We need a radio-controlled robot dinosaur that breathes mist, with its own remote. It drives about, turns on the spot, roars, lights up its mouth and blows cold, visible mist on command. The buyer is a brand that sells online only. Their last toy came back with snapped arms, leaks and lost battery screws, so those are what I worry about. Plan on 100,000 sets a year. They want to pay $15 a set, packed, and sell it at $49.

It plays on hard indoor floors at 0.3 m/s or better, and the remote has to reach across a big living room, say 8 m, on the 27 MHz toy band. I want 15 minutes with everything running on one charge, and one fill of water should last as long as the charge. The figure runs on 3.7 V, because we already buy USB charging leads for that, and the remote takes ordinary AA cells. Keep the figure within 470 x 170 x 320 mm. The remote must also fit in 320 mm with its aerial on, so both go in one carton, and the set stays under 950 g with batteries. Kids should be able to pose the arms. 10 N on the hand at the end of its travel mustn't break anything, and neither should a fall off a 750 mm table. It has to pass the usual toy safety rules (EN 71, EN IEC 62115, ASTM F963), so battery covers need a tool and must keep their screws.

The factory is a toy moulder. They have no paint shop, and everything is put together by hand with screwdrivers. The look is white with grey armour and red eyes.

**Design reasoning**

**What the brief loads**

The remote with its cells should take about 130 g of the 950 g, which leaves the figure 820 g, or 8 N. On hard floors rolling drag is about 0.4 N (5% of the weight). Reaching 0.3 m/s in 0.3 s adds 0.8 N. The other cases are 10 N on a hand, a 750 mm fall, and water above electronics.

**Moving a tall figure**

1. *It glides on wheels hidden in its feet.* With the hip 109 mm up, a leg swinging 10 degrees each way steps 38 mm, so walking at 0.3 m/s takes 8 steps a second, with the weight thrown from foot to foot. Wheels need no moving legs.

2. *Each foot has its own motor.* One driven axle with a steered wheel is cheaper but can't turn on the spot. Two drives 88 mm apart can, and need no steering gear.

3. *The motors are brushed, size 130, with three spur stages.* The price rules out ready geared motors, and the factory can mould gears. Ratios of 32/8, 30/10 and 38/10 give 45.6 to 1. At 9,000 rpm a 34 mm wheel then runs at 0.35 m/s.
   - Torque: 1 mN m x 45.6 x 0.73 efficiency = 33 mN m a wheel, or 3.9 N from both, against the 1.2 N needed.
   - Stall: 3 mN m gives 100 mN m. With all 8 N on the tyres and friction of 0.6, they slip at 41 mN m, so a blocked toy spins its wheels first.
   - Teeth: a stall puts 100 / 9.5 = 10.5 N on the last mesh. Over a 3 mm face of module 0.5, with a form factor of about 0.25, that is 28 MPa, against about 40 at yield for damp polyamide and 60 for acetal.
   - Bearings: the wheel overhangs its case, so 4 N of weight puts 6.8 N on a journal 6 mm across and 1.6 mm long. That is 0.7 MPa at 200 rpm. Greased plastic should do, without ball bearings; the case's wear is to be tested.

4. *The front rolls on casters.* Fixed rollers 81 mm ahead of the axle would scrub sideways in every turn. Each 12 mm idler trails its stem by 3.5 mm and swivels. I estimate 60 N mm to start a turn on the spot, against 120 that the tyres' grip allows; this is to be tested. A ring of the sole under the fork's crown keeps the caster in.

**Cold mist, and water kept in the head**

5. *A perforated piezo disc makes the mist.* I assume 30 ml an hour, so 15 minutes use 7.5 ml. Boiling that takes about 19 kJ, and the pack holds 6.7 kJ (3.7 V x 0.5 Ah). The disc takes 1.5 W, where boiling takes 22. Run dry it can overheat, so the controller must cut it off, which isn't in the model yet.

6. *The tank sits in the skull, behind the nozzle.* A tank in the torso would lower the weight but need a pump. Here a wick 13 mm long is enough. The tank holds 14 ml, of which the wick reaches 10. Its lid is welded, and a silicone grommet seals the disc. In the 4 ml left over, germs would breed between plays, and a child would breathe them with the mist. The instructions must therefore say to turn the figure over after play and shake the tank empty through the filler.

7. *The forehead panel is the filler lid.* Its tail overhangs the fork of the horns by 4.5 mm for a fingertip, and a silicone plug comes out with it. A funnel sends spills outside. What still gets in leaves by a hole under the chin. A leak that gets past this drain and the drip loop in the head's leads could short the main board and heat it, so its supplier must coat it, all but the sockets and the aerial's hole; the program doesn't call for this yet. That adds a little to its price.

**Power down low**

8. *The pack lies between the feet.* A 14500 cell of 500 mAh has its axis 13 mm above the floor, which partly offsets the head and its water. Two motors at 0.5 A, mist at 0.5 A, sound at 0.2 A and the lamp draw 1.7 A, so nominal capacity lasts 17 minutes.

9. *It charges outside the toy.* A charging socket in the shell would be handier, but it puts contacts where water is spilled. The price is a screwdriver for every charge. Both battery covers have an M3 screw with a 2.2 mm waist, behind a 2.55 mm lip that its thread can't slip through.

**Parts that children bend**

10. *Arms and tail have no motors.* The $15 decides this. Each arm turns 30 degrees each way on a 14 mm peg, braked by a foam washer squeezed from 3 to 2 mm. Two lugs stop it. 10 N at 107 mm is 1.07 N m, or 42 N on each lug at 12.7 mm radius. Over 3 x 4 mm of contact that is 3.5 MPa. The tail sways 8 degrees each way.

**Remote**

11. *Two rocker pads drive and steer, and a centre key calls the mist.* One rubber mat with five domes gives the springs and contacts of pads and key. The whip ends 287 mm above the remote's foot, which leaves 33 mm in the carton.

**Making 100,000 sets without paint**

- Shells and armour are injection-moulded ABS, mostly 1.6 to 2 mm thick. Every colour is its own piece: grey armour, red eyes, black hip rings.
- Body, head and tail split on the middle plane, so the figure's sides face the mould's opening and can carry deep relief. A horizontal split would make undercuts of it.
- Both feet use the same two-claw toe piece, which saves a mould.
- Gears alternate polyamide and acetal, so no mesh runs like on like.
- Plug, funnel, disc seal and keypad are pressed silicone. Axles are headed from wire. Motors, pack, speaker, disc, switch and screws are bought.

**Assembly, wiring and service**

1. Build both drives and casters, and fit them to the chassis with toes and spurs. The centre block goes on over the leads.
2. Stand the left shin guard in the block and tack six leads to it: two from the battery and four from the motors.
3. Close the tail over its spikes, and weld and fill out the mist unit. Fit arms and hip rings to the body halves, the board to the left one and the right shin guard to the right one.
4. Screw the left half on. Add belly, spines, tail, left head half, mist unit and lamp, then plug everything in. The head's leads hang in a drip loop in the jaw.
5. Close the right halves, which carry no wires. Add eyes, forehead panel, pack and door.

Only the two motor plugs are alike on the board, and swapping them only reverses the steering. There are 55 tapping screws. Snaps would save labour, but screws open again for repair.

**Check against the brief**

- Figure within 470 x 170 x 320 mm: met, about 419 x 149 x 281 mm.
- Remote within 320 mm: met, 287 mm.
- Set under 950 g: met on an estimate of 830 g.
- 0.3 m/s: 0.35 m/s at the motor's rated speed on 3.7 V; to be tested near the end of a charge, when the voltage sags.
- Turning on the spot: to be tested.
- 15 minutes: to be tested. The pack must give 85% of its nominal capacity at 3.4 times its hourly rate.
- One fill per charge: to be tested. 10 ml allows 40 ml an hour.
- 3.7 V, AA cells: met.
- USB lead: to be tested. Its connector must match the pack's keyed two-pole plug.
- 27 MHz, 8 m range: to be tested, as the radio circuits are still to be designed.
- 10 N on the hand: the lugs bear 3.5 MPa, or 7 if only one touches, against about 40 for ABS; the arm's spokes and an outward pull on the shoulder are to be tested.
- 750 mm fall: to be tested.
- Safety rules: both covers need a tool, and their screws can't drop out. Whether one winds out when pulled and turned is to be tested; if so, its waist needs a snap ring. The rest is to be tested.
- White, grey and red without paint: met.
- Arms that pose: they turn 30 degrees each way; the foam's hold is to be tested.
- Visible mist and no leaks: to be tested.
- Roar and lit mouth: speaker and lamp are drawn; the sound circuit is to be designed, and loudness and glow tested.
- 100,000 sets a year: mould cavities and assembly hours are to be worked out.
- Hand assembly with screwdrivers: met for most joints; the press fits, the tank's weld, the hot-set inserts, glue and solder need more, so before release the factory must get an arbor press, an ultrasonic welder, glue guns and dispensers, and soldering irons, which also set the inserts.
- $15: not costed; parts, labour and packing must be priced before release. Passive limbs, brushed motors, moulded gears and the shared toe mould serve it.

A weak spot I accept, as the brief asks for hard floors: the toes clear the floor by only 2.5 mm, so rugs stop it. One stays open: the foam brakes may slacken with age. They must be tested aged, and give way to silicone washers if the arms droop.

A weak spot I can't accept untested: the wick stays damp after the tank is emptied, and germs in it would reach a child with the mist. How clean the mist stays is to be tested before release; if it fails, the wick must be made to come out for drying.

design.py (build123d, millimetres) builds the pieces and their assembly, and ends with product, the parts list, where each made piece names the folder of its shop programs. Its other words: bodies: what moves as one, the first standing still; joins: how the copies of a body hold; joints: a tree, each at 0 in the pose drawn; holds_by: the pair that keeps a setting, or hand, or load; loose: taken away before the rest moves; stops: copies that meet at the end of a range; couples: gears, screws, belts and cables; rolls: how it runs on the floor; cables: drawn only; order: each copy with the way it comes from, and how far; show: about six seconds of the product at work; along: threaded on before the wire is fixed; bends: pressed aside as the other moves; yearly: how many are made in a year; spec: the ratings, loads, sizes and flows of such a product; drives: what moves each axis. Part 1 of 4:

FILE: design.py
"""Radio-controlled robot dinosaur that breathes mist, with its remote."""
import math
from functools import cache
from itertools import combinations, permutations

from build123d import *


def tan(degrees):
    return math.tan(math.radians(degrees))


# ---------------------------------------------------------------- moulding
WALL, THIN, RIB, LIP = 2.0, 1.6, 1.1, 1.2  # shell walls, ribs and seam lips
DRAFT, RIB_DRAFT, BEVEL = 1.5, 0.6, 20
SHUT = 3  # the lean of edges at which one half of the mould shuts on the other
COVE, ROOT = 0.8, 0.4  # inside radii between walls, and at the roots of ribs and bosses
GATE_ROOM = 0.6  # depth of the pocket that takes the vestige of a neighbour's gate
SCREW, SMALL_SCREW = 2.6, 2.2  # tapping screws; each grips at least twice its diameter
PLAY, GROOVE_W, GROOVE_DEEP = 0.15, 1, 0.6
LEFT, RIGHT = SIDES = -1, 1

# ---------------------------------------------------------------- body
# Side-view pieces lie as in their moulds: (x toward the tail, height, depth from the middle plane).
TRUNK = [(-72, 184, (181, 14), (169, 29), (140, 30), (134, 24), 132),
         (-52, 195, (191, 14), (171, 32), (124, 32), (114, 26), 112),
         (-30, 195, (191, 14), (168, 38), (114, 39), (106, 29), 104),
         (-12, 192, (189, 14), (163, 43), (110, 45), (96, 33), 93),
         (15, 188, (185, 14), (159, 44), (108, 46), (85, 29), 83),
         (45, 176, (173, 13), (151, 41), (112, 41), (85, 28), 83),
         (75, 157, (155, 11), (141, 31), (117, 32), (93, 23), 90),
         (100, 146, (144, 9), (136, 21), (118, 22), (105, 15), 102)]
NECK = [(162, -42, (-46, 18), (-62, 29), (-80, 27), (-89, 15), -91),
        (181, -35, (-39, 18), (-60, 28), (-84, 24), (-95, 13), -97),
        (197, -39, (-43, 15), (-62, 27), (-86, 24), (-98, 13), -100),
        (210, -52, (-55, 15), (-70, 25), (-92, 24), (-105, 13), -107),
        (234, -70, (-72, 15), (-82, 23), (-100, 22), (-112, 12), -114)]
NECK_TOP, NECK_TILT, NECK_SPIGOT = (-91, 217), 24, (10, 12)  # spigot: half length, half width
BELLY_LINE = [(-95, 143), (-65, 107), (-44, 95)]
CHEST = [(-94, 173, 28), (*BELLY_LINE[0], 30), (-82, 171, 34), (-84, 146, 34), (-84, 180, 20), (-50, 176, 28), (-36, 165, 34),
         (*BELLY_LINE[1], 32), (-61, 110, 34), (*BELLY_LINE[2], 34), (-28, 100, 34), (-28, 150, 34)]
FLANK = [(-24, 159, 41), (0, 155, 46), (30, 146, 44), (46, 125, 43), (-33, 138, 42), (-44, 118, 38), (-42, 99, 37), (-15, 140, 51), (15, 139, 51), (-34, 115, 49), (-31, 100, 49), (36, 100, 44)]
HIP, SHOULDER, ANKLE = (1, 109), (-63, 151), (8, 31)
THIGH = [(39, 0), (37.5, 53), (35, 58), (28, 63), (21, 67.5)]
HIP_CENTRE = [(7.2, 60), (7, 73), (5.5, 74.5)]
LEG = [[(-37, 108, 51), (-35, 80, 53), (-31, 79, 59), (-31, 104, 58), (-13, 78, 65), (-12, 100, 64), (8, 79, 65), (10, 100, 64), (26, 81, 57), (30, 100, 56)],
       [(-31.5, 82, 57.5), (-26, 59, 60), (-14, 86, 62), (-13, 59, 67), (2, 86, 62), (2, 58, 67), (14, 86, 55), (12, 58, 59)]]
FOOT = [[(-67, 49.5, 20), (-71, 41, 20), (-66, 46, 67), (-68, 36, 70), (-12, 36.5, 64), (-12, 39.5, 20), (-12, 24, 70), (-50, 24, 71), (-60, -4, 70), (-6, 16, 69), (0, -4, 69)],
        [(-26, 66, 57), (-21, 38, 60), (-12, 60, 64), (-12, 34, 66), (-12, -4, 67), (14, 73, 56), (10, 56, 65), (32, 56, 57), (24, 30, 68), (22, -4, 67),
         (45, 48, 57), (55, 38, 58), (60, 11, 58), (56, -4, 58), (42, -4, 62)]]
NECK_PLATES = [[(-85, 210, 25), (-80, 212, 25), (-70, 197, 27), (-63, 181, 28), (-70, 179, 28), (-85, 204, 25)],
               [(-72, 221, 21), (-64, 213, 22), (-62, 204, 24), (-68, 200, 27), (-76, 210, 25)],
               [(-57, 207, 19), (-47, 196, 19), (-50, 188, 24), (-59, 182, 28), (-66, 196, 27)]]
THROAT_BANDS = [[(-110, 194, 0), (-95, 194, 15), (-90, 199, 22), (-87, 207, 25), (-87, 214, 25), (-110, 206, 0)],
                [(-104, 181, 0), (-85, 180, 24), (-80, 187, 26), (-83, 193, 25), (-104, 190, 0)]]
BACK_PLATES = [[(-22, 188, 16), (-18, 167, 39), (3, 163, 41), (56, 155, 27), (62, 160, 17), (24, 181, 17)],
               [(-38, 190, 16), (-26, 189, 16), (-22, 168, 39), (-40, 175, 32)],
               [(58, 151, 30), (56, 135, 39), (92, 131, 25), (95, 139, 18), (76, 149, 21)],
               [(52, 129, 40), (92, 125, 24), (72, 108, 28), (52, 104, 35)],
               [(-37, 166, 37), (-29, 167, 38.5), (-29, 154, 39), (-37, 154, 37.5)], [(-38, 151, 37.5), (-30, 151, 39), (-34, 138, 39), (-39, 131, 37.5), (-42, 135, 36.5)]]
NECK_SEAM = [(-99, 192), (-95, 194), (-90.5, 197.5), (-85.5, 206.5), (-83.5, 215), (-76.5, 217), (-72, 220.5)]
BACK_STRAP = [(-20, 165, 40.5), (-17, 168, 39.5), (2, 162, 44), (2, 157.5, 46)]
CHEST_TAB = [(-92.5, 149, 31.5), (-86.5, 148, 34), (-87, 138, 33.5), (-91.5, 142.5, 32)]
FLANK_LEDGE = [(-61, 110.5), (-57, 116), (-50, 112), (-44.5, 107.5), (-36, 105), (-36, 98), (-46, 98)]
VENT = [(0, 166, 41.5), (21, 168.5, 40), (54, 157, 37), (44, 144, 44), (0, 159, 45), (50, 136, 42), (0, 152, 46)]
VENT_FACE = [(4, 160.5), (20, 165), (49, 155), (42, 146.7)]
LOUVRES, LOUVRE, LOUVRE_STEP = 5, [(7.5, 158), (12, 156.4), (11, 159.6), (9.5, 160.1)], (7, -2.54)
COLLAR = [(27.4, 23), (26.5, 37.5), (25, 39), (23, 39), (21.5, 35), (21.3, 23)]
COLLAR_CORE = [(25.5, 15), (25, 35), (23.3, 35), (22.8, 15)]
THIGH_PLATES, THIGH_PLATE = [(66, 68), (137, 36)], [(36.3, 52), (36.6, 56), (35.5, 59.5), (28.5, 64.5), (26, 65.5), (25, 62)]  # (from, sweep); section
KNEE_PLATE = [(-11, 77, 66.5), (-12, 61, 68.5), (-1, 59, 68.5), (1, 77, 66.5)]
ANKLE_PLATE = [(-5, 43), (2, 52), (17, 46), (21, 30), (17, 20), (1, 12), (-10, 30)]
ANKLE_DISC = [(0, 66), (12, 66), (10, 71.5), (7.5, 71.5), (7, 70.3), (6, 70.3), (5.3, 72), (1.4, 72.3), (1.1, 73), (0, 73)]
FOOT_RIBS, FOOT_RIB_PITCH, FOOT_RIB = 5, 7.5, [(-54, 38, 68.5), (-50, 38, 68.5), (-41, 21, 71), (-45, 21, 71)]
BODY_SCREWS = [(-90, 200, 21), (-84, 160, 32), (-46, 182, 22), (-14, 174, 30), (68, 142, 30), (70, 106, 26)]  # on the right side
FOOT_SCREWS, FOOT_SEAT = [(-32, 13), (22, 15)], 61
LEG_SCREWS = [(-8, 58), (8, 88)]
INNER = 20.5  # half the gap between the legs
TOE_ARCH = [(-80, 36), (-64, 34), (-56, 30), (-50, 22), (-47, 10)]
SHIN_WINDOW = [(-48, 96.5, 33), (-21.5, 96.5, 33), (-48, 79, 56.5), (-21.5, 79, 56.5), (-33.5, 36, 56.5), (-17.5, 36, 56.5)]
SHIN_FRONT = [(-48, 96.5), (-48, 79), (-19, -7), (0, 96.5)]  # the window's top and front edges, drawn on
SOLE_Z = 3.5
SHIN_RIM, SHIN_LOW = 22, 44.4  # the shin guard lies as in its mould: (depth, height, forward of the hip)
SHIN = [[(29, 72, 44), (47, 72, 42.5), (29, 46, 33), (47, 46, 31.5), (30, 82, 42), (46, 82, 39), (55.8, 78, 33), (55.8, 46, 24), (18.6, 80, 34), (18.6, 45, 25)],
        [(18.8, 95.7, 43), (32.5, 95.7, 43), (55.3, 79, 33), (55.3, 72, 30), (18.8, 72, 30)]]
SHIN_TONGUE, SHIN_TONGUE_L = [(19, 47.2), (14.4, 47.2), (14.4, 39), (16, 39), (16, 45.6), (19, 45.6)], 16  # stands the left guard in the centre block
SHIN_PLINTH, SHIN_RIBS, SHIN_RIB_PITCH = (21, 56, 36.8, 47, 32.6), 7, 3.3
LEG_WALL = [(-SHIN_RIM, SHIN_LOW), (48, 45.2), (30, 54.5), (13, 72), (22, 77), (33, 88), (22, 95.4), (-SHIN_RIM, 96)]

SPINE_AT, SPINE_TILT, SPINE_FLANGE = (30, 166), -21, 10
SPINES = [[(-61, 8, 5), (-60, 2, 8), (-53, 2.5, 15), (-45, 3, 18), (-55, 8, 8), (-41, 8, 12), (-41, 3, 17)],
          [(-47, 2, 17), (-15, 2, 34.5), (-11.5, 2, 34), (-48, 5, 10), (-10.5, 5, 17)],
          [(2, 2.5, 16), (26, 2, 27.5), (29.5, 2, 27), (30, 5, 14), (1, 5, 14)],
          [(39, 2.5, 10), (52, 2, 17.5), (55, 2, 17), (55.5, 5, 6), (38, 5, 8)],
          [(-17, 2.8, 17), (5, 2.8, 17), (24, 2.8, 14.5), (44, 2.8, 9.5), (-18, 4.7, 15.5), (5, 4.7, 15.5), (45, 4.7, 8)]]  # (along, half width, height)

# ---------------------------------------------------------------- head
SKULL = [(-179, 262, (261.5, 2), (260, 3.5), (256, 4), (253, 3), 252),
         (-175, 268, (267, 5), (263, 8), (255, 9.5), (249, 8), 248),
         (-167, 270, (269, 7), (264, 13), (253, 15.5), (245, 13), 244),
         (-155, 272, (271, 10), (264, 18), (250, 22), (240, 19), 238),
         (-140, 274, (273, 13), (264, 21), (241, 29), (230, 27), 228),
         (-122, 275, (274, 15), (265, 24), (236, 33.5), (227, 30), 224),
         (-100, 275, (274, 16), (264, 27), (237, 35.5), (229, 29), 224),
         (-84, 270, (269, 15), (259, 26), (237, 32), (229, 26), 226),
         (-72, 262, (261, 12), (254, 22), (236, 26), (230, 20), 228)]
JAW = [(-169, 215, (214.5, 4), (212, 6), (208.5, 6), (206, 3.5), 205.5),
       (-163, 219, (218, 7.5), (213, 12), (208, 12), (203.5, 8), 202.5),
       (-146, 225, (224, 17), (216, 22), (211, 21.5), (203, 15), 201),
       (-128, 235, (234, 24), (226, 30), (217, 29), (209, 23), 205),
       (-108, 237, (236, 25), (229, 33), (219, 32), (210, 27), 207),
       (-86, 237, (236, 23), (230, 31), (224, 30), (216, 26), 214),
       (-72, 237, (236, 18), (231, 28), (226, 27), (222, 22), 220)]
MOUTH = [(-185, 254), (-168, 252), (-139, 246), (-133, 240), (-128, 229), (-152, 212.5), (-185, 212)]
UPPER_TEETH = [(-176, 1.2), (-172.5, 6.5), (-166, 11.5), (-157, 16), (-148, 20.5), (-139, 24.5)]  # (x, depth) between teeth
LOWER_TEETH = [(-166.5, 1.2), (-162, 7), (-156, 12), (-149, 16.5), (-141, 20.5)]
HORN = [(-134, 273, (272.8, 14), (272.2, 19), (271, 19.5), 269),
        (-120, 277, (276.5, 14), (274.5, 23), (268, 26.5), 266),
        (-102, 279, (278.5, 15), (275, 28), (263, 33.5), 261.5),
        (-86, 280, (279.3, 18), (275.5, 29.5), (265.5, 34), 264),
        (-66, 280.5, (279.6, 23), (276, 31), (266.5, 34), 265.5),
        (-46, 278.5, (277.5, 28), (274.5, 32), (267, 33.5), 266),
        (-39, 276.5, (275.5, 29.5), (273.5, 31.8), (268.5, 32.8), 267.5)]
HORN_CORE = [(-124.5, 272, 18.5), (-124.5, 270.4, 18.5), (-116, 273, 23), (-116, 269.6, 23)]  # hollows the root of the horn
HORN_FORK, PANEL_LIP = -100, 4.5  # the panel's tail overhangs the fork of the horns, for a fingertip to lift it
HORN_BACK = [(HORN_FORK, 286, 18), (HORN_FORK, 274, 23), (HORN_FORK, 266, 26.4), (-34, 284, 24), (-34, 274, 28.5), (-34, 266, 30)]
WEB = [[(-103, 269, 25), (-61, 269, 31), (-73, 260, 31), (-103, 254, 27)], [(-102, 266, 26), (-72, 263, 31.5), (-78, 255, 31.5), (-80, 244, 32), (-102, 246, 30)]]
CHEEK = [(-103, 237.5, 37), (-94, 250, 32.5), (-82, 249, 33.5), (-85, 240, 37), (-55, 235, 38), (-57, 233, 38), (-72, 229.5, 37), (-86, 232.5, 37)]
CHEEK_BONE = [(-113, 236, 35.5), (-111, 233.5, 35.5), (-101, 237.5, 36.8), (-95, 247, 33.3), (-106, 241, 34.5)]
LIP_LINES, LIP_W = [[(-175, 252.8), *MOUTH[1:5]], [*MOUTH[4:6], (-165, 212.3)]], 1.6
HEAD_SEAMS = [[(-126.5, 231), (-124.5, 233), (-120, 235.3), (-115, 236.3)], [(-104.5, 229), (-96, 229.5), (-87, 230.5)], [(-90.2, 263), (-95.7, 255.7)]]
TEAR_NOTCH = [(-117, 240), (-114, 240), (-111.5, 235.5), (-115.5, 236)]
NAPE = [(-77, 270, 26), (-77, 246, 29), (-77, 215, 36), (-34, 270, 29), (-34, 246, 34.2), (-34, 215, 41.2)]
NAPE_SHUT, FORK_SHUT = [(-76.5, 215), (-34, 215), (-34, 284), (-79, 284)], [(HORN_FORK, 255), (-34, 255), (-34, 284), (HORN_FORK, 284)]  # where these two lean
JAW_BOSS, JAW_RING = (-116, 225), [(0, 26), (11.5, 26), (9.5, 34.5), (6.5, 34.5), (6, 33.5), (5, 33.5), (4.5, 34.6), (0, 35)]
NOSTRIL = [(-166.5, 262.5), (-162, 264.3), (-160, 260.5), (-162.5, 261.6), (-166, 261)]
EYE_PLANE = Plane((-121, 250, 29.6), x_dir=(1, 0, 0.17), z_dir=(-0.17, 0.36, 1))
EYE = [(-25, 7.3), (-8, 10.3), (16, 4), (25.5, -6.3), (1.5, -10.5)]
PANEL_SEAT = [(-157, 270.6), (HORN_FORK, 276.4)]
PANEL_PLAN = [[(-157, 2), (-132, 11), (-127, 11)], [(-130, 7), (-105, 7), (HORN_FORK + PANEL_LIP, 4.2)]]  # (x, half width)
DRAIN = (-152.5, -149.5, 1.5)  # under the chin, where the head is lowest: from x, to x, half width
HEAD_SCREWS = [(-159, 260, 15), (-133, 214, 25), (-88, 249, 32)]  # on the right side

# ---------------------------------------------------------------- tail and arms
TAIL = [(100.6, 141, (139, 8), (128, 18), (121, 19), (106, 13), 103),
        (125, 138, (136, 7), (126, 16), (120, 17), (104, 12), 101),
        (148, 135, (133, 6), (124, 14), (119, 15), (103, 10), 100),
        (185, 131, (130, 4), (123, 10), (119, 11), (106.5, 7), 104.5),
        (214, 128, (127, 3), (123, 6), (119, 6.5), (110, 3.5), 109)]
FIN = [[(188, 128, 3), (199, 138, 2), (229, 141, 1.5), (237, 137, 1.5), (228, 127, 3), (205, 124, 6), (220, 130, 4.5)],
       [(200, 129, 5), (231, 129, 2), (240, 125, 1.5), (218, 107, 2), (202, 106.5, 4), (206, 121, 9), (221, 122, 7)]]
TAIL_PLATES = [[(104, 146, 0), (111, 146, 0), (113, 124, 18), (104, 124, 19)], [(119, 144, 0), (136, 142, 0), (141, 123, 16), (117, 124, 18)],
               [(145, 140, 0), (165, 138, 0), (168, 123, 13), (146, 123, 15)], [(172, 137, 0), (188, 135, 0), (191, 123, 10), (172, 123, 13)],
               [(112, 119, 18), (152, 118, 15), (150, 113, 12), (114, 113, 15)], [(156, 120, 15), (196, 119, 10), (194, 115, 8), (156, 115, 13)],
               [(120, 110, 14), (156, 109, 12), (142, 104.5, 11), (122, 105, 12)]]
TAIL_PAD = [(151, 120.5, 16), (161, 120.5, 14.8), (160, 126, 13), (152, 126, 14)]
TAIL_SPIKES = [(117, 146), (144, 142), (173, 137.5)]
TAIL_SCREWS = [(128, 119, 16), (176, 119, 11)]  # on the right side
TAIL_PIVOT, TAIL_SWAY, TAIL_ROOT, TRUNNION = 92, 8, (114, 136), 6  # the root sways on two upright trunnions

ARM_RIM, THUMB_RIM, ARM_SWING = 36, 42, 30
ARM = [[(-84, 157, 38), (-92, 140, 38), (-88, 138, 50), (-81, 152, 50), (-70, 152, 50), (-74, 132, 50)],
       [(-84, 142, 47), (-93, 126, 47), (-80, 120, 47), (-65, 128, 47), (-54, 140, 46), (-66, 150, 49), (-78, 127, 49)],
       [(-119, 138, 48), (-108, 137, 52), (-92, 133, 50), (-114, 128, 53), (-98, 117, 53), (-82, 124, 50), (-110, 139, 40), (-90, 135, 40), (-116, 117, 50)],
       [(-124, 132, 51), (-131, 123, 50), (-118, 112, 52), (-95, 111, 53), (-95, 119, 54.5), (-116, 125, 54), (-118, 110, 44), (-95, 108.5, 44), (-112, 131, 49.5)],
       [(-104, 119, 54.3), (-104, 110, 52.7), (-85, 114, 53), (-74, 124, 53), (-77, 126, 53), (-92, 110, 44), (-79, 117, 44), (-100, 126, 49), (-82, 130, 47)],
       [(-123, 142, 38), (-116, 141, 47), (-123, 132, 48), (-130, 133, 38), (-110, 130, 48), (-111, 141, 38), (-124, 122, 47)],
       [(-122, 134, 45), (-145, 135, 44), (-158, 130, 43), (-153, 123, 43), (-122, 121, 46)],
       [(-150, 133, 43.2), (-158, 130.3, 43.2), (-164, 122, 43.2), (-164, 116, 43.2), (-160, 116, 43.2), (-146, 127, 43.2)],
       [(-122, 131, 50), (-134, 133, 50), (-148, 128, 50), (-144, 120, 52), (-124, 118, 51)]]
THUMB = [(-144, 129, 47), (-149, 127, 47), (-153.5, 116, 49.7), (-152.5, 110, 50.5), (-147.5, 104, 51), (-139, 120, 51)]
THUMB_HOLLOW = [(-150.4, 123.4, 47.8), *THUMB[2:5], (-140.9, 116.5, 50.3), (-144.5, 123.3, 48.5)]
ARM_RIBS = [((-125, 140), (-114, 108)), ((-102, 139), (-102, 107)), ((-135, 137), (-140, 117))]
ARM_SEAM = [(-117, 134.5), (-112.5, 125.5), (-100, 119), (-79, 124)]
DRUM = [(20, ARM_RIM), (18.5, 50), (17, 54), (13.5, 57)]
DRUM_SLOTS = 7
PEG, PEG_END, CAP_D, CAP_DOG = 14, 26, 20.5, 2.4  # shoulder peg and its keyed cap
FOAM_T, FOAM_GAP = 3, 2  # the washer that brakes the shoulder is squeezed by a third
STOPS, STOP_SWEEP, STOP_R, STOP_HIGH = (40, 220), 40, (11.2, 14.2), 5  # two lugs on the body

# ---------------------------------------------------------------- electrics and mist unit
FLOOR_Z, BELLY_HALF, LEAD_WAY = 97.2, 28, (-9, 3)  # the leads come up from the left leg through a notch in the belly
SWITCH_X, SWITCH_EARS, SWITCH_THROW, SPEAKER_X, SPEAKER_D = -38, 9.5, 3, 0, 28
SWITCH_Z = FLOOR_Z + THIN + 7.2
BOARD_AT, BOARD_SIZE, BOARD_DEPTH, BOARD_T = (16, 134), (60, 40), 28, 1.6
BOARD_HOLES = [(-26, 16), (26, 16), (26, -16)]
TANK_BACK, TANK_FRONT, TANK_HALF, TANK_LOW, TANK_HIGH = 98, 118, 16.5, 224.5, 255  # along the tank, x runs forward from the hip
NOZZLE_Z, NOZZLE_D, NOZZLE_SEAT, NOZZLE_EARS = 236, 10, 122.6, 13.2
DISC_D, DISC_T, SEAL_D, WICK_D, WICK_END = 16, 0.7, 19, 6, 106
SEAL_LIP, SEAL_SQUEEZE, SEAL_BORE = 1.6, 0.2, 13  # the seal has a lip on each face of the disc
DISC_AT = TANK_FRONT + SEAL_LIP - SEAL_SQUEEZE
FILLER_X, FILLER_TOP, FILLER_BORE, FILLER_NECK, FILLER_HOLE, FUNNEL_HIGH = -111, 273, 7, 9.8, 12.4, 1.6
VENT_Z, MEMBRANE_D, MEMBRANE_T, WELD_RIDGE = 250, 6, 0.2, 0.3
LAMP_X, LAMP_Z = -131, 244
# (place, pitch, ways) of JST XH, PH and ZH and Molex PicoBlade plugs, wired in their outer ways: none fits another's socket but those of the two like motors
BOARD_PLUGS = {"battery": ((17, -15), 2.5, 2), "switch": ((23.7, -8), 2.5, 3), "left motor": ((9, -15), 2, 2), "right motor": ((1, -15), 2, 2),
               "speaker": ((-7, -15), 1.5, 2), "mist": ((16, 15), 2, 3), "lamp": ((7.5, 15), 1.25, 2)}
PLUG_HIGH = 6
AERIAL_AT, AERIAL_D, AERIAL_HOLE, AERIAL_TAIL, AERIAL_R, AERIAL_RUNS, AERIAL_BEND = (-27, -16), 0.8, 1, 1, 3, (20, 17, 42), 70

# ---------------------------------------------------------------- feet
TOE_Y, CLAW_Y, TOE_Z, CLAW_WALL = 52, 9.5, 2.5, 1.8
CLAW_ROOT = [(-64, 8.5, 32), (-56.5, 8.5, 28), (-49, 8.5, 16)]  # (x, half width, top)
LONG_CLAW = [(-127, 4, 7), (-123, 4.8, 18), (-114, 6, 31), (-101, 7.5, 37), (-80, 8.3, 35), *CLAW_ROOT]
SHORT_CLAW = [(-113, 4, 7), (-110, 4.8, 17), (-101, 6, 27), (-88, 7.5, 32), (-74, 8.3, 32), *CLAW_ROOT]
SPUR_Y, SPUR_HALF, SPUR_HIGH, HEEL_LOW = 48, 6, 34, 30  # the spur's top leans on the heel when the figure rears
SPUR = [(56.6, SPUR_HALF, SPUR_HIGH), (68, 6, 32), (80, 5.2, 26), (89, 4.4, 18), (96, 3.4, 9.5)]
SPUR_ARCH = [(71, 4), (82, 10.5), (93, 4)]
BLOCK = [[(-66, 18.5, 49), (-73, 19.3, 39), (-73.3, 19.7, 12), (-36, 19.3, 43.8), (-36, 12, 46), (-66.5, 10, 51)],
         [(-45, 19.2, 43.7), (45, 19.2, 43.7), (55, 19.4, 37), (57, 19.8, 10), (-45, 12, 46), (40, 12, 45.5)],
         [(-67, 5, 54.5), (-68.5, 7, 50), (-18, 5, 48), (-18, 8, 45.5)], [(-71, 24, 30), (-63, 24, 30), (-71, 19, 33), (-63, 19, 33)]]
SOLE_TOP, EAR_TOP = SOLE_Z + THIN, 13.7
SOLE = [(-73.5, 20.2), (-46.8, 20.2), (-46.8, 45.5), (-55, 45.5), (-55, 58.5), (-46.8, 58.5), (-46.8, 67), (-12, 65), (22, 64), (41, 59), (53, 54.2), (57.6, 54.2)]
SOLE_RIBS, SOLE_RIB_TOP = [(-46.3, -21, 37.5), (-52, -21, 51)], 11  # (from x, to x, y): they tie the toes' bosses to the foot screws
SCREENS = (-45.9, 56.7)  # walls on the sole that close the foot beside the toes and beside the spur
TOE_EAR, SPUR_EAR, BLOCK_EARS = (-42.3, 8), 51.3, [(-38, 25.5), (51.6, 25.5)]
TOE_HOOK, TOE_STOP = (-59.3, 44.5), (-60.7, 41)  # (x, top) of a fin on each claw; (x, lower edge) of the foot's rib that catches it
BAY_FRONT, BAY_BACK, BAY_HALF, BAY_ROOF, DOOR_SCREW_X, DOOR_SLIDE = -52, 50, 9, 21.5, 42, 2.5
DOOR_RIB_X, DOOR_RIB_Y, DOOR_RIB_TOP = (-51, 46), 7, 8.5  # two ribs beside the pack stiffen the door
SOCKET_X, SOCKET_Z, CRADLE_RIBS = 24, 8.5, (17, 22)  # the socket lies loose at the bay's mouth and comes out on its leads
PIGTAIL_HOLE, PIGTAIL_HOLE_D = (31, 0), 10  # in the bay's roof: the lead's JST XH 2-way plug passes it, its socket doesn't
PACK_D, PACK_L, PACK_X = 15, 52, -47.8  # 14500 pack
# Both battery covers have a captive M3 screw that runs in brass: its waist slides in a lip that is narrower than its thread
COVER_SCREW, COVER_SCREW_L, WAIST_D, WAIST_L, KEEPER_D, KEEPER_BOSS, INSERT_D, INSERT_L = 3, 12, 2.2, 7, 2.55, 6.2, 4, 5
LUG_Y = 50

# ---------------------------------------------------------------- drives
AXLE_X, AXLE_Z, WHEEL_D, RIM_D, WHEEL_Y, WHEEL_W, HEX = 22, 17, 34, 28, 44, 8, 3
CASTER_X, TRAIL, IDLER_D, IDLER_W, IDLER_WEB = -62.3, 3.5, 12, 5, 1.6  # the idlers swivel, so that they follow a turn
IDLER_X = CASTER_X + TRAIL
CASTER_RING, CROWN_R, CROWN_Z, STEM_D, STEM_TOP = (10, 11.3), 10.8, 12.6, 3.4, 35  # the stem is long, so that it doesn't bind in its socket
PIN_D, GEAR_PIN_L, IDLER_PIN_L = 2, 16, 10
GEAR_PIN_PRESS, IDLER_PIN_PRESS = 0.03, 0.05  # interference in ABS, and in polyamide
PIN_SLOT = 0.2  # each way, for the scatter of the pins' distance between case and lid
WEB_R, WEB_SUNK = 4.6, 1.4  # the middle and the depth of the groove in a compound gear, in which it is gated
GEAR_PLAY = 0.15  # on the diameter, in the gears' bores and round the journals; the pins are fast in the case
MODULE, SHIFT, BACKLASH, FACE = 0.5, 0.5, 0.1, 3
PINION_TOOTH, WHEEL_TOOTH = (0.9, 1.4), (1.1, 1.25)  # addendum and dedendum in modules: the contact ratio stays over 1.1 with all the play taken up
STAGES = [(8, 32), (10, 30), (10, 38)]  # from the motor to the axle: 45.6 to 1, so 9000 rpm gives 0.35 m/s
SECOND_X = -MODULE * sum(STAGES[2]) / 2
FIRST_X = SECOND_X - MODULE * sum(STAGES[1]) / 2
MOTOR_X = FIRST_X - MODULE * sum(STAGES[0]) / 2
MOTOR_AT = (AXLE_X + MOTOR_X, AXLE_Z)
LID_FACE, CASE_FLOOR, MOTOR_FACE = 24.2, 35.2, 36.8  # from the middle plane
STAGE_AT, GEAR_PIN_AT = [31.8, 28.4, 25], LID_FACE - THIN
CASE_R, JOURNAL_D, LID_SCREWS, CASE_EARS, CASE_EAR_Y, AXLE_AT, AXLE_L = 11.7, 6, [(14, 0), (-40, 0)], [21, -48], 30, 24, 22.5
AXLE_CHAMFER = 0.5
CAN_L, CAN_EDGE, SHAFT_FRONT, SHAFT_BACK = 25, 0.5, 9.5, 28.5  # size 130 motor, 38 overall
TYRE_STRETCH = 0.04

# ---------------------------------------------------------------- remote: (across, up, toward the user)
REMOTE_AT, REMOTE_TURN = (-228, 22), -21.5
REMOTE_WALL, WHIP_FOOT, WHIP_TOP, WHIP_D, WIRE_D = 1.8, 97, 287, 4, 1
REMOTE_MIDDLE = [[(38, 73, 7), (53, 60, 7), (49, 38, 7), (42, 29, 7), (20, 17.5, 7), (33, 67, 11.5), (46, 57, 12), (43, 38, 12), (18, 24, 12)],
                 [(8, 86, 7), (18, 84, 7), (23.5, 78, 7), (26, 56, 7), (15, 80, 12), (21, 58, 13), (6, 81, 13.5), (6, 56, 14.5)],
                 [(5, WHIP_FOOT, 4), (8.5, 86, 6), (8.5, 78, 6), (2.5, 96, 5.5), (4, 86, 8.5), (4, 78, 8.5)],
                 [(7.5, 91.5, 4.5), (9.2, 86, 6.2), (9.2, 79, 6.2), (4, 91, 8), (4.6, 86, 9.2), (4.6, 79, 9.2)]]
REMOTE_SIDE = [[(37, 80, 6), (40, 85, 5), (47.5, 85, 5), (51, 80, 6), (56.5, 60, 9), (53, 42, 9), (44, 31, 9), (33, 62, 8), (42, 81, 9), (47, 81, 9), (52, 59, 13.5), (48, 44, 13.5), (39, 68, 13.5)],
               [(57, 71, 4), (64, 64, 4), (66.5, 48, 5), (66.5, 27, 5), (61, 20, 5), (42, 27, 6), (44, 66, 6), (60, 58, 9), (61.5, 29, 10), (48, 32, 10)],
               [(66, 28, 4.5), (62, 19, 5), (50, 7, 5), (38, 0, 5), (30, 0, 5), (27, 9, 5), (29, 19, 5), (48, 38, 6), (60, 27, 10.3), (37, 6, 10), (32, 10, 10), (46, 29, 10.3)],
               [(45, 31, 9), (29, 18.5, 9), (20, 14, 8), (9.5, 11.5, 7), (6.5, 15, 7), (7, 33, 9), (39, 37, 9), (41, 31.5, 13), (25, 21, 13.5), (12, 16, 11.5), (12, 29, 13.5)]]
REMOTE_NOSE = [[(8.5, 47, 14.5), (10, 31, 14.5), (6, 24, 14), (6, 45, 16), (7.5, 31, 16), (4.5, 27, 16)], [(3, 81, 14.8), (6, 60, 15.5), (5, 44, 15.5)]]
LIP_BRIDGE = (30.4, 19.9), (36.5, 25.3)
REMOTE_RIBS = [((10, 21), (17, 28)), ((14, 18.5), (22, 25.5))]
REMOTE_TRIM = [[(9, 37, 13.5), (15.5, 33, 13.3), (8, 25, 13.3)], [(24, 28, 14.2), (28.5, 26, 14.2), (24, 21, 13.5), (19, 18, 12.8)],
               [(21, 65.5, 13.5), (23, 70, 13), (27, 67, 12.7), (31, 65, 12.8)], [(4, 61, 15.3), (7.5, 61, 15), (5, 56, 15.3)]]
REMOTE_CHIN, PAD_ARROW = [(5, 22, 11.8), (5, 24.5, 13)], [(-3.8, 2, -0.1), (3.8, 2, -0.1), (0, 8, 0.15)]
PAD_AT, PAD_D, PAD_PIVOT, PAD_ROCK, DOME_R, DOME_TOP = (26, 48), 21.6, 11.7, 9, 6.5, 7.5
PAD_RING = [(16.5, 9), (15, 15), (13.5, 16.5)]
KEY_AT, KEY_TRAVEL, KEY = (0, 33.5), 1, [(3.3, -4), (5.3, -1), (2.5, 4), (-2.5, 4), (-5.3, -1), (-3.3, -4)]
PILL_D, PILL_T, PILL_GAP = 2.8, 0.4, 0.6  # each key closes 0.4 before its stop
PILOT_LAMP, PILOT_Z, KEY_FLANGE = (0, 54), 11.3, [(-6.5, -4.6), (6.5, -4.6), (6.5, 4.6), (-6.5, 4.6)]
KEY_GATE = 2  # on the upper edge of the key's flange, where the guide has a gap
RADIO_Z, RADIO = 0.5, [(13, 21.5), (22, 28), (41, 37), (41, 62), (20, 68), (12, 82.5)]
WHIP_EYE, WHIP_HOOK, RADIO_SCREWS = (1.75, 72), 2, [(-15, 63), (15, 63), (-16, 31), (16, 31)]
REMOTE_SCREWS = [(-56, 30, 10), (56, 30, 10), (-45, 69, 12), (45, 69, 12)]
CELL_V, CELL_U, CELL_Z, CELL_BAY, HUMP, HATCH_SCREW, HATCH_SLIDE = 52, 7.4, 11.8, (15, 28.1), 20.6, 20.5, 1.7  # two AA cells, 14.5 x 50.5
CONTACT_T, CONTACT_W, CONTACT_L, CONTACT_TAB, CONTACT_TAIL, CONTACT_SLOT = 0.3, 6, 21.6, 2, 2.6, (2.6, 1)  # the fixed plate at each plus pole
PLUS_SHOULDER = 0.6  # ribs stand so far proud of the plate: a cell's pip reaches it, its flat end doesn't
COIL_D, COIL_TIP, COIL_WIRE, COIL_FREE, COIL_HOLE = 8, 4, 0.6, 10, 0.9  # the conical spring at each minus pole


# ---------------------------------------------------------------- modelling helpers
def panel(points):
    return Face(Wire.make_polygon([Vector(p) for p in points]))


def sewn(faces):
    solid = Solid(Shell(faces))
    return solid if solid.volume > 0 else Solid(Shell([-f for f in faces]))


def inset(points, by):
    """A polygon with every side moved inward: by one size, or by one for each side."""
    n = len(points)
    by = list(by) if isinstance(by, (list, tuple)) else [by] * n
    sides = [(Vector(*points[k][:2]), Vector(*points[(k + 1) % n][:2])) for k in range(n)]
    turn = math.copysign(1, sum(a.cross(b).Z for a, b in sides))
    inward = [Vector(0, 0, turn).cross(b - a).normalized() for a, b in sides]
    out = []
    for k, (corner, _) in enumerate(sides):
        p, q = inward[k - 1], inward[k]
        det = p.cross(q).Z
        move = q * by[k] if abs(det) < 1e-3 else Vector(by[k - 1] * q.Y - by[k] * p.Y, by[k] * p.X - by[k - 1] * q.X) / det
        out.append((corner.X + move.X, corner.Y + move.Y))
    return out


def tiers(points, *levels):
    """A pad through levels (z, inset) of one outline."""
    rings = [[(*p, z) for p in inset(points, by)] for z, by in levels]
    walls = [panel([a[k - 1], a[k], b[k], b[k - 1]]) for a, b in zip(rings, rings[1:]) for k in range(len(points))]
    return sewn([panel(rings[0]), *walls, panel(rings[-1])])


def pad(points, z0, z1, draft=DRAFT):
    """An outline at z0, drafted toward z1."""
    return tiers(points, (z0, 0), (z1, abs(z1 - z0) * tan(draft)))


def window(points, level, depth):
    """An opening that the core forms, up to depth. Its outline holds at level, and its sides lean, so that the cavity can shut on them."""
    return tiers(points, *((z, (z - level) * tan(SHUT)) for z in (-2, depth)))


def oblong(x0, x1, y0, y1):
    return [(x0, y0), (x1, y0), (x1, y1), (x0, y1)]


def brick(x0, x1, y0, y1, z0, z1):
    return pad(oblong(x0, x1, y0, y1), z0, z1, 0)


def strip(a, b, width):
    a, b = Vector(*a[:2]), Vector(*b[:2])
    side = Vector(0, 0, width / 2).cross((b - a).normalized())
    return [(p.X, p.Y) for p in (a - side, b - side, b + side, a + side)]


def ribbon(line, width):
    """The outline of a band along a polyline."""
    points = [Vector(*p) for p in line]
    ways = [(b - a).normalized() for a, b in zip(points, points[1:])]
    sides = [Vector(0, 0, width / 2).cross((a + b).normalized()) for a, b in zip([ways[0], *ways], [*ways, ways[-1]])]
    return [(p.X, p.Y) for p in [p - s for p, s in zip(points, sides)] + [p + s for p, s in zip(points, sides)][::-1]]


def blunt(solid, radius):
    """A pad or pocket with its edges rounded, but for those of its lowest face."""
    return solid.fillet(radius, solid.edges() - solid.faces().sort_by(Axis.Z)[0].edges())


def rooted(solid, radius=ROOT):
    """A wall, rib or boss that stands on its lowest face, with a fillet round its root."""
    foot = solid.faces().sort_by(Axis.Z)[0]
    level = Plane.XY.offset(foot.center().Z)
    whole = solid.fuse(brick(-300, 300, -300, 300, level.origin.Z - 1, level.origin.Z))
    return whole.fillet(radius, [e for ring in whole.faces().sort_by(SortBy.AREA)[-2].inner_wires() for e in ring.edges()]).split(level)


def rib(a, b, tip, root, thick=RIB):
    """A rib from a to b that is `thick` at its free edge and grows toward its root."""
    return pad(strip(a, b, thick), tip, root, -RIB_DRAFT)


def turned(profile, at=(0, 0)):
    """A profile (radius, z) turned about an upright axis."""
    return Solid.revolve(panel([(at[0] + r, at[1], z) for r, z in profile]), 360, Axis((*at[:2], 0), (0, 0, 1)))


def post(at, d, tip, root, draft=RIB_DRAFT):
    """A boss or core pin: d at its tip, drafted toward its root."""
    return turned([(0, tip), (d / 2, tip), (d / 2 + abs(root - tip) * tan(draft), root), (0, root)], at)


def rod(a, b, d):
    return Solid.make_cylinder(d / 2, (Vector(b) - Vector(a)).length, Plane(a, z_dir=Vector(b) - Vector(a)))


def polar(centre, r, angle):
    return (centre[0] + r * math.cos(math.radians(angle)), centre[1] + r * math.sin(math.radians(angle)))


def facets(planes):
    """The corners of each face of the convex body behind the planes (normal, distance)."""
    out = []
    for k, (n, c) in enumerate(planes):
        u = n.cross(Vector(0.31, 0.53, 0.79)).normalized() * 2000
        v = n.cross(u)
        ring = [tuple(n * c + w) for w in (u + v, v - u, -u - v, u - v)]
        for m, e in [(tuple(m), e) for m, e in planes[:k] + planes[k + 1:]]:
            over = [sum(a * b for a, b in zip(p, m)) - e for p in ring]
            cut = []
            for i, p in enumerate(ring):
                if over[i - 1] * over[i] < 0:
                    cut.append(tuple(a + (b - a) * over[i - 1] / (over[i - 1] - over[i]) for a, b in zip(ring[i - 1], p)))
                if over[i] <= 0:
                    cut.append(p)
            ring = cut
        out.append([p for i, p in enumerate(ring) if math.dist(p, ring[i - 1]) > 1e-6])
    return out


def convex(planes, ease=0.0):
    """The convex body behind the planes; ease breaks its edges, but for those of the first plane."""
    rings = facets(planes)
    if ease:
        for (i, a), (j, b) in combinations(list(enumerate(rings))[1:], 2):
            shared = [p for p in a if any(math.dist(p, q) < 1e-5 for q in b)]
            if len(shared) == 2 and math.dist(*shared) > 3 and planes[i][0].get_angle(planes[j][0]) > 28:
                n = (planes[i][0] + planes[j][0]).normalized()
                planes = planes + [(n, n.dot(Vector(shared[0])) - ease * math.sin(math.radians(n.get_angle(planes[i][0]))))]
        rings = facets(planes)
    return sewn([panel(ring) for ring in rings if len(ring) > 2])


def flanks(points, draft):
    """Drafted planes through the outermost edges of the points."""
    points, planes = [Vector(p) for p in points], []
    for a, b in permutations(points, 2):
        out = (b - a).cross(Vector(0, 0, 1))
        if out.length > 1e-6 and all(out.dot(p - a) < -1e-6 or abs(out.dot(p - a)) <= 1e-6 and (p - a).dot(b - p) >= 0 for p in points):
            out = out.normalized()
            up = out.cross(b - a).normalized()
            lean = max(min(math.sin(math.radians(draft)) / up.Z, 0.7), -0.7)
            n = out * math.sqrt(1 - lean ** 2) + up * lean
            planes.append((n, max(n.dot(a), n.dot(b))))
    return planes


def gem(points, wall=0.0, base=0.0, draft=DRAFT, ease=0.0):
    """A faceted boss over the points, with drafted flanks down to base (a height, or three points); with wall, the room in it."""
    corners, tops = [Vector(p) for p in points], []
    for a, b, c in combinations(corners, 3):
        n = (b - a).cross(c - a)
        size, n = n.length, n * math.copysign(1 / max(n.length, 1e-9), n.Z)
        if n.Z > math.sin(math.radians(draft + 1)) and all(n.dot(p - a) < 1e-6 for p in corners):
            tops.append((size, n, n.dot(a)))
    planes = flanks(points, draft)
    for _, n, c in sorted(tops, key=lambda t: -t[0]):
        if all(n.get_angle(m) > 5 for m, _ in planes):
            planes.append((n, c))
    a, b, c = (Vector(p) for p in (base if isinstance(base, list) else [(0, 0, base), (1, 0, base), (0, 1, base)]))
    down = (b - a).cross(c - a).normalized()
    down *= -math.copysign(1, down.Z)
    return convex([(down, down.dot(a))] + [(n, c - wall) for n, c in planes], 0 if wall else ease)


def hollow(points, wall, base=0.0, draft=DRAFT, ribs=(), thick=RIB):
    """The room in a faceted boss, with its corners rounded; ribs (from, to) part it into cells."""
    cells = gem(points, wall + COVE, base - 1, draft).cut(*(rib(a, b, base - 2, base + 30, thick + 2 * COVE) for a, b in ribs))
    return union(cell.offset_3d([], COVE).split(Plane.XY.offset(base)) for cell in cells.solids())


def fence(points, bevel=BEVEL):
    """The outline of an armour plate: bevelled planes through points on the skin."""
    skirt = [(n, c + 1.2) for n, c in flanks(points, DRAFT)]
    return convex([(Vector(0, 0, -1), 0), (Vector(0, 0, 1), max(p[2] for p in points) + 6), *flanks(points, bevel), *skirt])


def eased(rows):
    """A curve through the rows that never overshoots them, as a function of 0 to 1."""
    steps = [math.hypot(b[0] - a[0], max(abs(v - u) for u, v in zip(a[1:], b[1:]))) for a, b in zip(rows, rows[1:])]
    rates = [[(v - u) / h for u, v in zip(a, b)] for a, b, h in zip(rows, rows[1:], steps)]
    slopes = [rates[0], *([2 * p * q / (p + q) if p * q > 0 else 0 for p, q in zip(a, b)] for a, b in zip(rates, rates[1:])), rates[-1]]

    def row(share):
        s, k = share * sum(steps), 0
        while k < len(steps) - 1 and s > steps[k]:
            s, k = s - steps[k], k + 1
        t, h = s / steps[k], steps[k]
        return [(1 + 2 * t) * (1 - t) ** 2 * a + t * (1 - t) ** 2 * h * p + t * t * (3 - 2 * t) * b + t * t * (t - 1) * h * q for a, b, p, q in zip(rows[k], rows[k + 1], slopes[k], slopes[k + 1])]
    return row


def flow(rows, wall=0.0, soft=0.3, lean=(0.03, 0.03), upright=False, count=14):
    """A flowing half body on z = 0, lofted along x (upright: along y) through rows (station, first edge, corners (across, z) ..., last edge).
    soft: the share of each side that a corner rounds; lean: the draft of the two ends; with wall, the room in it."""
    row = eased([(r[0], r[1], 0, *(v for corner in r[2:-1] for v in corner), r[-1], 0) for r in rows])
    outline = lambda r: list(zip(r[1::2], r[2::2]))
    inside = [s / 1000 for s in range(1001) if rows[0][0] + wall - 1e-6 <= row(s / 1000)[0] <= rows[-1][0] - wall + 1e-6]
    wires = []
    for k in range(count):
        share = inside[0] + (inside[-1] - inside[0]) * k / (count - 1)
        here, before, after = row(share), row(share - 0.01), row(share + 0.01)
        corners, by = outline(here), []
        for i in range(len(corners) - 1):
            across = Vector(0, 0, 1).cross(Vector(corners[i + 1]) - Vector(corners[i])).normalized()
            drift = sum(across.dot(Vector(outline(after)[j]) - Vector(outline(before)[j])) for j in (i, i + 1)) / 2
            by.append(wall * min(math.hypot(1, drift / (after[0] - before[0])), 1.5))
        tilt = lean[0] * (1 - k / (count - 1)) - lean[1] * k / (count - 1)
        points = [Vector(*(here[0] + tilt * z, u)[::-1 if upright else 1], z) for u, z in inset(corners, by + [0])]
        edges, start = [], points[0]
        for a, b, c in zip(points, points[1:], points[2:]):
            edges += [Edge.make_line(start, b + (a - b) * soft), Edge.make_bezier(b + (a - b) * soft, b, start := b + (c - b) * soft)]
        wires.append(Wire([*edges, Edge.make_line(start, points[-1]), Edge.make_line(points[-1], points[0])]))
    return Solid.make_loft(wires)


def union(solids):
    solids = list(solids)
    return solids[0].fuse(*solids[1:]) if len(solids) > 1 else solids[0]


def both_sides(solids, plane=Plane.XZ):
    return [*solids, *(s.mirror(plane) for s in solids)]


def dome(profile, at, wall=0.0):
    """A turned boss on its first level; with wall, the room in it."""
    ring = [(0, profile[0][1]), *profile, (0, profile[-1][1])]
    return turned([(max(r, 0), z) for r, z in inset(ring, [0] + [wall] * len(profile) + [0])], at)


def plates(raised, outlines):
    """Armour plates: what the outlines fence in of a raised skin."""
    return [s for points in outlines for s in (raised & fence(points)).solids()]

def recesses(floors, outlines, low):
    """Grooves and sunken faces: what the outlines take off a skin, from the depth low outward, down to the floors."""
    return [s for points in outlines for s in pad(points, low, low + 35, -RIB_DRAFT).cut(*floors).solids()]


def seam(forms, wall, right, cuts=lambda by: [], ledge=0.05):
    """The lip that the left half carries round its rim, set back from the room by ledge, or the rebate for it in the right half."""
    def outline(by):
        first, *rest = [f for s in forms(by) for f in s.faces().filter_by(Plane.XY) if abs(f.center().Z) < 1e-4]
        return first.fuse(*rest).cut(*cuts(by)) if cuts(by) else first.fuse(*rest)
    faces = outline(wall / 2 - 0.05) if right else outline(wall / 2 + 0.05).cut(outline(wall - ledge))
    return [Solid.extrude(f, (0, 0, LIP + 0.2 if right else -LIP)) for f in faces.faces()]


def shell_screws(spots, right, d=SCREW):
    """Bosses and their holes for screws that close two half shells from the right; spots: (x, height, depth of the skin)."""
    bosses, holes = [], []
    for x, h, depth in spots:
        meet = screw_level(depth)
        if right:
            bosses.append(post((x, h), 2 * d + 3, -meet - 1, depth + 12))
            holes.append(turned([(0, -meet - 2), (d + 0.15, -meet - 2), (d + 0.15, -meet), (d / 2 + 0.15, -meet), (d / 2 + 0.15, THIN - meet), (d + 0.1, THIN - meet),
                                 (d + 0.1 + (depth + 20 + meet) * tan(RIB_DRAFT), depth + 20), (0, depth + 20)], (x, h)))
        else:
            bosses.append(post((x, h), 2 * d, meet, depth + 12))
            holes.append(pilot((x, h), d, meet, 1))
    return bosses, holes


def screw_level(depth):
    """Where the two bosses of a shell screw meet."""
    return max(depth - 13, 1.5)


def pilot(at, d, mouth, way, depth=None):
    """The cored hole for a tapping screw, with its lead-in."""
    r, end = 0.4 * d, mouth + way * (depth or 2.9 * d)
    return turned([(0, mouth - way), (r + 0.3, mouth - way), (r + 0.3, mouth), (r, mouth + way * 0.4), (r - abs(end - mouth) * tan(RIB_DRAFT), end), (0, end)], at)


def counterbore(at, seat, mouth, d=SCREW):
    """A screw's clearance hole and the well for its head, which opens toward mouth."""
    way = math.copysign(1, mouth - seat)
    return turned([(0, seat - way * (THIN + 1)), (d / 2 + 0.15, seat - way * (THIN + 1)), (d / 2 + 0.15, seat), (d + 0.1, seat), (d + 0.1 + abs(mouth - seat) * tan(RIB_DRAFT), mouth), (0, mouth)], at)


def insert_hole(at, mouth, way):
    """The seat of a brass insert, and room for the screw's tip beyond it."""
    return [post(at, INSERT_D, mouth + way * INSERT_L, mouth, 0), post(at, INSERT_D - 0.7, mouth + way * (INSERT_L + 1.5), mouth)]


def keeper(at, seat, way):
    """The hole of a captive screw: a lip under its head, and a chamber that takes the whole thread when it is undone."""
    lip, room, end = KEEPER_D / 2, COVER_SCREW / 2 + 0.2, seat + way * WAIST_L
    return turned([(0, seat), (lip + 0.25, seat), (lip, seat + way * 0.3), (lip, seat + way * THIN), (room, seat + way * THIN), (room + 0.06, end), (0, end)], at)


def past_middle(solids):
    """What of these stands beyond the middle plane, in the other half shell."""
    return [s & brick(-300, 300, -300, 300, -60, 0) for s in solids if s.bounding_box().min.Z < -0.01]


def twin(points, axis=1):
    """Points with their mirror images across x (axis 0) or y (axis 1)."""
    return [*points, *(tuple(-v if k == axis else v for k, v in enumerate(p)) for p in reversed(points) if p[axis])]


def height_on(line, x):
    """The height of a polyline at x."""
    (x0, h0), (x1, h1) = next(pair for pair in zip(line, line[1:]) if x <= pair[1][0] or pair[1] == line[-1])
    return h0 + (h1 - h0) * (x - x0) / (x1 - x0)


def across(profile, y0, y1):
    """A profile (x, z) drawn out along y."""
    return Solid.extrude(panel([(x, y0, z) for x, z in profile]), (0, y1 - y0, 0))


# ---------------------------------------------------------------- body
ON_NECK = Location((*NECK_TOP, 0), (0, 0, NECK_TILT))
ON_BACK = Location((*SPINE_AT, 0), (0, 0, SPINE_TILT))


@cache
def trunk(wall=0.0):
    return flow(TRUNK, wall, 0.25)


@cache
def neck(wall=0.0):
    return flow(NECK, wall, 0.3, upright=True).cut(pad(oblong(-50, 50, -PLAY - abs(wall), 50), -1, 40, -RIB_DRAFT).moved(ON_NECK))


@cache
def body_forms(wall=0.0):
    """Trunk, neck, chest, flank, thigh, leg and foot as half bodies; with wall, the rooms in them."""
    return [trunk(wall), neck(wall), gem(CHEST, wall, draft=3, ease=1), gem(FLANK, wall), dome(THIGH, HIP, wall), *(gem(g, wall, ease=0.8) for g in LEG + FOOT)]


@cache
def body_room():
    return union([*body_forms(WALL), gem(VENT, WALL + 1.1), gem(KNEE_PLATE, WALL, 55), post(ANKLE, 17, 68.7, 55, DRAFT), post(MOTOR_AT, 4, MOTOR_FACE + SHAFT_BACK + 1, 55, DRAFT),
                  sector(COLLAR_CORE, SHOULDER, 25, 61), dome(HIP_CENTRE, HIP, THIN)])


def sector(profile, at, start, sweep):
    return Solid.revolve(panel([(r, 0, z) for r, z in profile]), sweep, Axis.Z).moved(Location((*at, 0), (0, 0, start)))


def vent():
    """Side armour with a sunken face and a row of louvres."""
    armour = gem(VENT, ease=0.5)
    louvres = [pad([(x + k * LOUVRE_STEP[0], h + k * LOUVRE_STEP[1]) for x, h in LOUVRE], 20, 60, 0) for k in range(LOUVRES)]
    return armour.cut(pad(VENT_FACE, 25, 55, -DRAFT).cut(gem(VENT, 1.1), *louvres))


@cache
def body_skin():
    with BuildPart() as skin:
        add(union(body_forms()))
        add(plates(trunk(-1.3), BACK_PLATES))
        add(plates(neck(-1.4), NECK_PLATES + THROAT_BANDS))
        add(recesses([neck(GROOVE_DEEP)], [ribbon(NECK_SEAM, GROOVE_W)], 8), mode=Mode.SUBTRACT)
        add([gem(BACK_STRAP, base=37, draft=BEVEL), tiers(FLANK_LEDGE, (33, 0), (ARM_RIM - 0.5, 0.8)), *plates(gem(CHEST, -1, 28, 3), [CHEST_TAB])])
        add([vent(), gem(KNEE_PLATE, base=60, draft=BEVEL), tiers(ANKLE_PLATE, (62, -2.5), (69.7, 0.3)), turned(ANKLE_DISC, ANKLE), dome(HIP_CENTRE, HIP)])
        add([post(SHOULDER, 42, ARM_RIM, 29, 10), sector(COLLAR, SHOULDER, -5, 95), *(sector(THIGH_PLATE, HIP, *arc) for arc in THIGH_PLATES)])
        add(plates(gem(FOOT[0], -0.8), [[(x + k * FOOT_RIB_PITCH, h - k * 0.8, d) for x, h, d in FOOT_RIB] for k in range(FOOT_RIBS)]))
        spigot_u, spigot_d = NECK_SPIGOT
        add([pad(oblong(-spigot_u, spigot_u, -1, 4), 0, spigot_d, RIB_DRAFT).moved(ON_NECK), pad(oblong(-spigot_u - 2.5, spigot_u + 2.5, 2.45, 4.25), 0, spigot_d + 3, RIB_DRAFT).moved(ON_NECK)])
    return skin.part


def heel_window(play=0.0):
    return window(oblong(48, 70, 0, HEEL_LOW - play), 36, SPUR_Y + SPUR_HALF + 0.5)


def body_notches():
    """Openings for soles, toes, spur, shin guard, belly, spines, tail and the wires in the neck."""
    chest = BELLY_LINE[0][1]
    return [window([*TOE_ARCH, (TOE_ARCH[-1][0], SOLE_Z + 0.7), (70, SOLE_Z + 0.7), (70, -6), (-85, -6)], 48, 74),
            window([(-80, 0), (70, 0), (70, 60), (34, 74), (34, 100), (-44, 100), (-80, 60)], 8, INNER),
            gem(SHIN_WINDOW, base=-2, draft=RIB_DRAFT) & window(SHIN_FRONT, 27, 60),
            heel_window(),
            window([(-102, chest), (-88, chest), (-30, 101), (-30, 88), (-70, 88)], 16, BELLY_HALF - 1.7),
            pad(oblong(-46, -31, FLOOR_Z - 0.4, FLOOR_Z + THIN + 0.4), -2, BELLY_HALF + 3, RIB_DRAFT),
            window(oblong(-61.6, -40.5, 2.5, 30), 6, 8.5).moved(ON_BACK), window(oblong(-45, 56, 2.5, 30), 4, 5.5).moved(ON_BACK),
            window(oblong(96.5, 104, TAIL_ROOT[0] - 0.6, TAIL_ROOT[1] + 0.6), 6, 10.5),
            window(oblong(2 - NECK_SPIGOT[0], NECK_SPIGOT[0] - 2, -4, 8), 0, NECK_SPIGOT[1] - 2).moved(ON_NECK)]


def leg_wall(x, face):
    """Depth of the inner leg wall's outer (1) or inner (-1) face: it thins toward the heel, for draft."""
    return INNER - 1.3 + face * (1.1 - (x + SHIN_RIM) * tan(0.52))


def stop_lug(angle):
    corners = [polar(SHOULDER, r, angle + way * STOP_SWEEP / 2) for r, way in zip((*STOP_R, *STOP_R[::-1]), (-1, -1, 1, 1))]
    return pad(corners, ARM_RIM + STOP_HIGH, ARM_RIM - 1, -RIB_DRAFT)


def body_half(right):
    """Neck and foot cover are one moulding with trunk and leg"""
    bosses, holes = shell_screws(BODY_SCREWS, right)
    inside = [*bosses, post(SHOULDER, CAP_D, PEG_END + FOAM_GAP, 40), *(post(at, 8.4, FOOT_SEAT - THIN, 75) for at in FOOT_SCREWS), *(post(at, 2 * SCREW, leg_wall(at[0], 1), 72) for at in LEG_SCREWS),
              post((-81.2, 135.3), 3, BELLY_HALF - 6, 40), rib(TOE_STOP, (TOE_STOP[0], 50), TOE_Y - 2 * CLAW_Y, 72, THIN)]
    inside += [rib((x, AXLE_Z - 3), (x, AXLE_Z + 3), MOTOR_FACE + CAN_L + 0.3, 72) for x in (MOTOR_AT[0] - 6.3, MOTOR_AT[0] + 6.3)]  # back the motor, clear of its shaft and tags
    inside += [rib((x, FLOOR_Z - 3), (x, FLOOR_Z + 5), BELLY_HALF - 3, 72).cut(brick(x - 3, x + 3, FLOOR_Z - 0.1, FLOOR_Z + THIN + 0.1, 0, BELLY_HALF + 0.1)) for x in (-16, 17)]
    inside += [rib((u, -4), (u, 18), SPINE_FLANGE - 3, 40).cut(brick(u - 3, u + 3, -0.1, THIN + 0.1, 0, SPINE_FLANGE + 0.1)).moved(ON_BACK) for u in (-30, 25)]
    for h in (TAIL_ROOT[0] - 1.3, TAIL_ROOT[1] + 1.3):
        inside.append(rib((TAIL_PIVOT - 8, h), (102, h), 0, 30, THIN).cut(rod((TAIL_PIVOT, h - 3, 0), (TAIL_PIVOT, h + 3, 0), TRUNNION + 0.3)))
    if not right:
        spots = [(BOARD_AT[0] - u, BOARD_AT[1] + v) for u, v in BOARD_HOLES]
        inside += [post(at, 2 * SCREW, BOARD_DEPTH, 72) for at in spots]
        holes += [pilot(at, SCREW, BOARD_DEPTH, 1) for at in spots]
    holes += [pilot(at, SCREW, leg_wall(at[0], 1), 1) for at in LEG_SCREWS] + [counterbore(at, FOOT_SEAT, 80) for at in FOOT_SCREWS] + [rod((*SHOULDER, 20), (*SHOULDER, 40), PEG + 0.5)]
    step = seam(body_forms, WALL, right, ledge=0.15)
    with BuildPart() as half:
        add(body_skin())
        add((body_room().fuse(*step) if right else body_room()).cut(*inside), mode=Mode.SUBTRACT)
        add([*(past_middle(bosses) if right else step), *map(stop_lug, STOPS)])
        add([*body_notches(), *holes, brick(96, 103, TAIL_ROOT[0] - 2.6, TAIL_ROOT[1] + 2.6, -3, 0)], mode=Mode.SUBTRACT)
        if right:
            mirror(about=Plane.XY, mode=Mode.REPLACE)
    return half.part


def make_body_left():
    return body_half(False)


def make_body_right():
    return body_half(True)


# ---------------------------------------------------------------- head
def head_scoops():
    """What shapes the mouth, the back of the head, the inner side of the horn and the forehead panel's seat."""
    seats = [[(x + dx, h, w + 0.3) for (x, w), dx in zip(plan, (-0.3, 0, 0.3)) for h in (height_on(PANEL_SEAT, x + dx), 290)] for plan in PANEL_PLAN]
    backs = [gem(g, 0, -2, RIB_DRAFT) & window(outline, 0, 45) for g, outline in ((NAPE, NAPE_SHUT), (HORN_BACK, FORK_SHUT))]
    wide, narrow = (gem(g, 0, -2, RIB_DRAFT) for g in seats)
    return [pad(MOUTH, -2, 45, RIB_DRAFT), *backs, wide & window(oblong(-170, seats[0][-1][0], 255, 295), PANEL_PLAN[1][0][1], 45), narrow]


def head_cuts(wall=0.0):
    """The scoops and the seat on the neck; with wall, what keeps the room clear of them."""
    on_neck = pad(oblong(-40, 40, -30, PLAY + wall), -2, 45, -RIB_DRAFT).moved(ON_NECK)
    nape_x, horn_h = NAPE[0][0], HORN_BACK[2][1]
    crown = [(-185, height_on(PANEL_SEAT, -185) + 2.5), (PANEL_SEAT[0][0] - 3, PANEL_SEAT[0][1] + 2.5), *PANEL_SEAT, (HORN_FORK, horn_h), (nape_x, horn_h), (nape_x, 215), (-30, 215), (-30, 295), (-185, 295)]
    return [on_neck, *(pad(inset(outline, -wall), -2, 45, -RIB_DRAFT) for outline in (MOUTH, crown))] if wall else [on_neck, *head_scoops()]


@cache
def head_forms(wall=0.0):
    """Skull, jaw, horn and cheek as half bodies; with wall, the rooms in them."""
    forms = [flow(SKULL, wall, 0.35, (0.3, 0.1)), flow(JAW, wall, 0.2, (0.3, 0.1))]
    return forms + ([flow(HORN[1:4], wall, 0.12), gem(WEB[1], wall), gem(CHEEK, wall)] if wall else [flow(HORN, 0, 0.12, (0.1, 0.03)), *(gem(g) for g in WEB), gem(CHEEK, ease=0.6), gem(CHEEK_BONE, base=30)])


@cache
def head_form(wall=0.0):
    return union(head_forms(wall)).cut(*head_cuts(wall))


def teeth(line, gum, length):
    """Four-sided teeth between the points of the line, standing on the gum."""
    out = []
    for (x0, d0), (x1, d1) in zip(line, line[1:]):
        along = Vector(x1 - x0, 0, d1 - d0)
        foot = Vector((x0 + x1) / 2, height_on(gum, (x0 + x1) / 2) - math.copysign(1.5, length), (d0 + d1) / 2)
        across = along.cross(Vector(0, 1, 0)).normalized() * 1.5
        root = [foot + v for v in (along * 0.47, across, along * -0.47, -across)]
        tip = [foot + Vector(0, length, 0) + (p - foot) * 0.33 for p in root]
        out.append(sewn([panel(root), panel(tip), *(panel([root[k - 1], root[k], tip[k], tip[k - 1]]) for k in range(4))]))
    return out
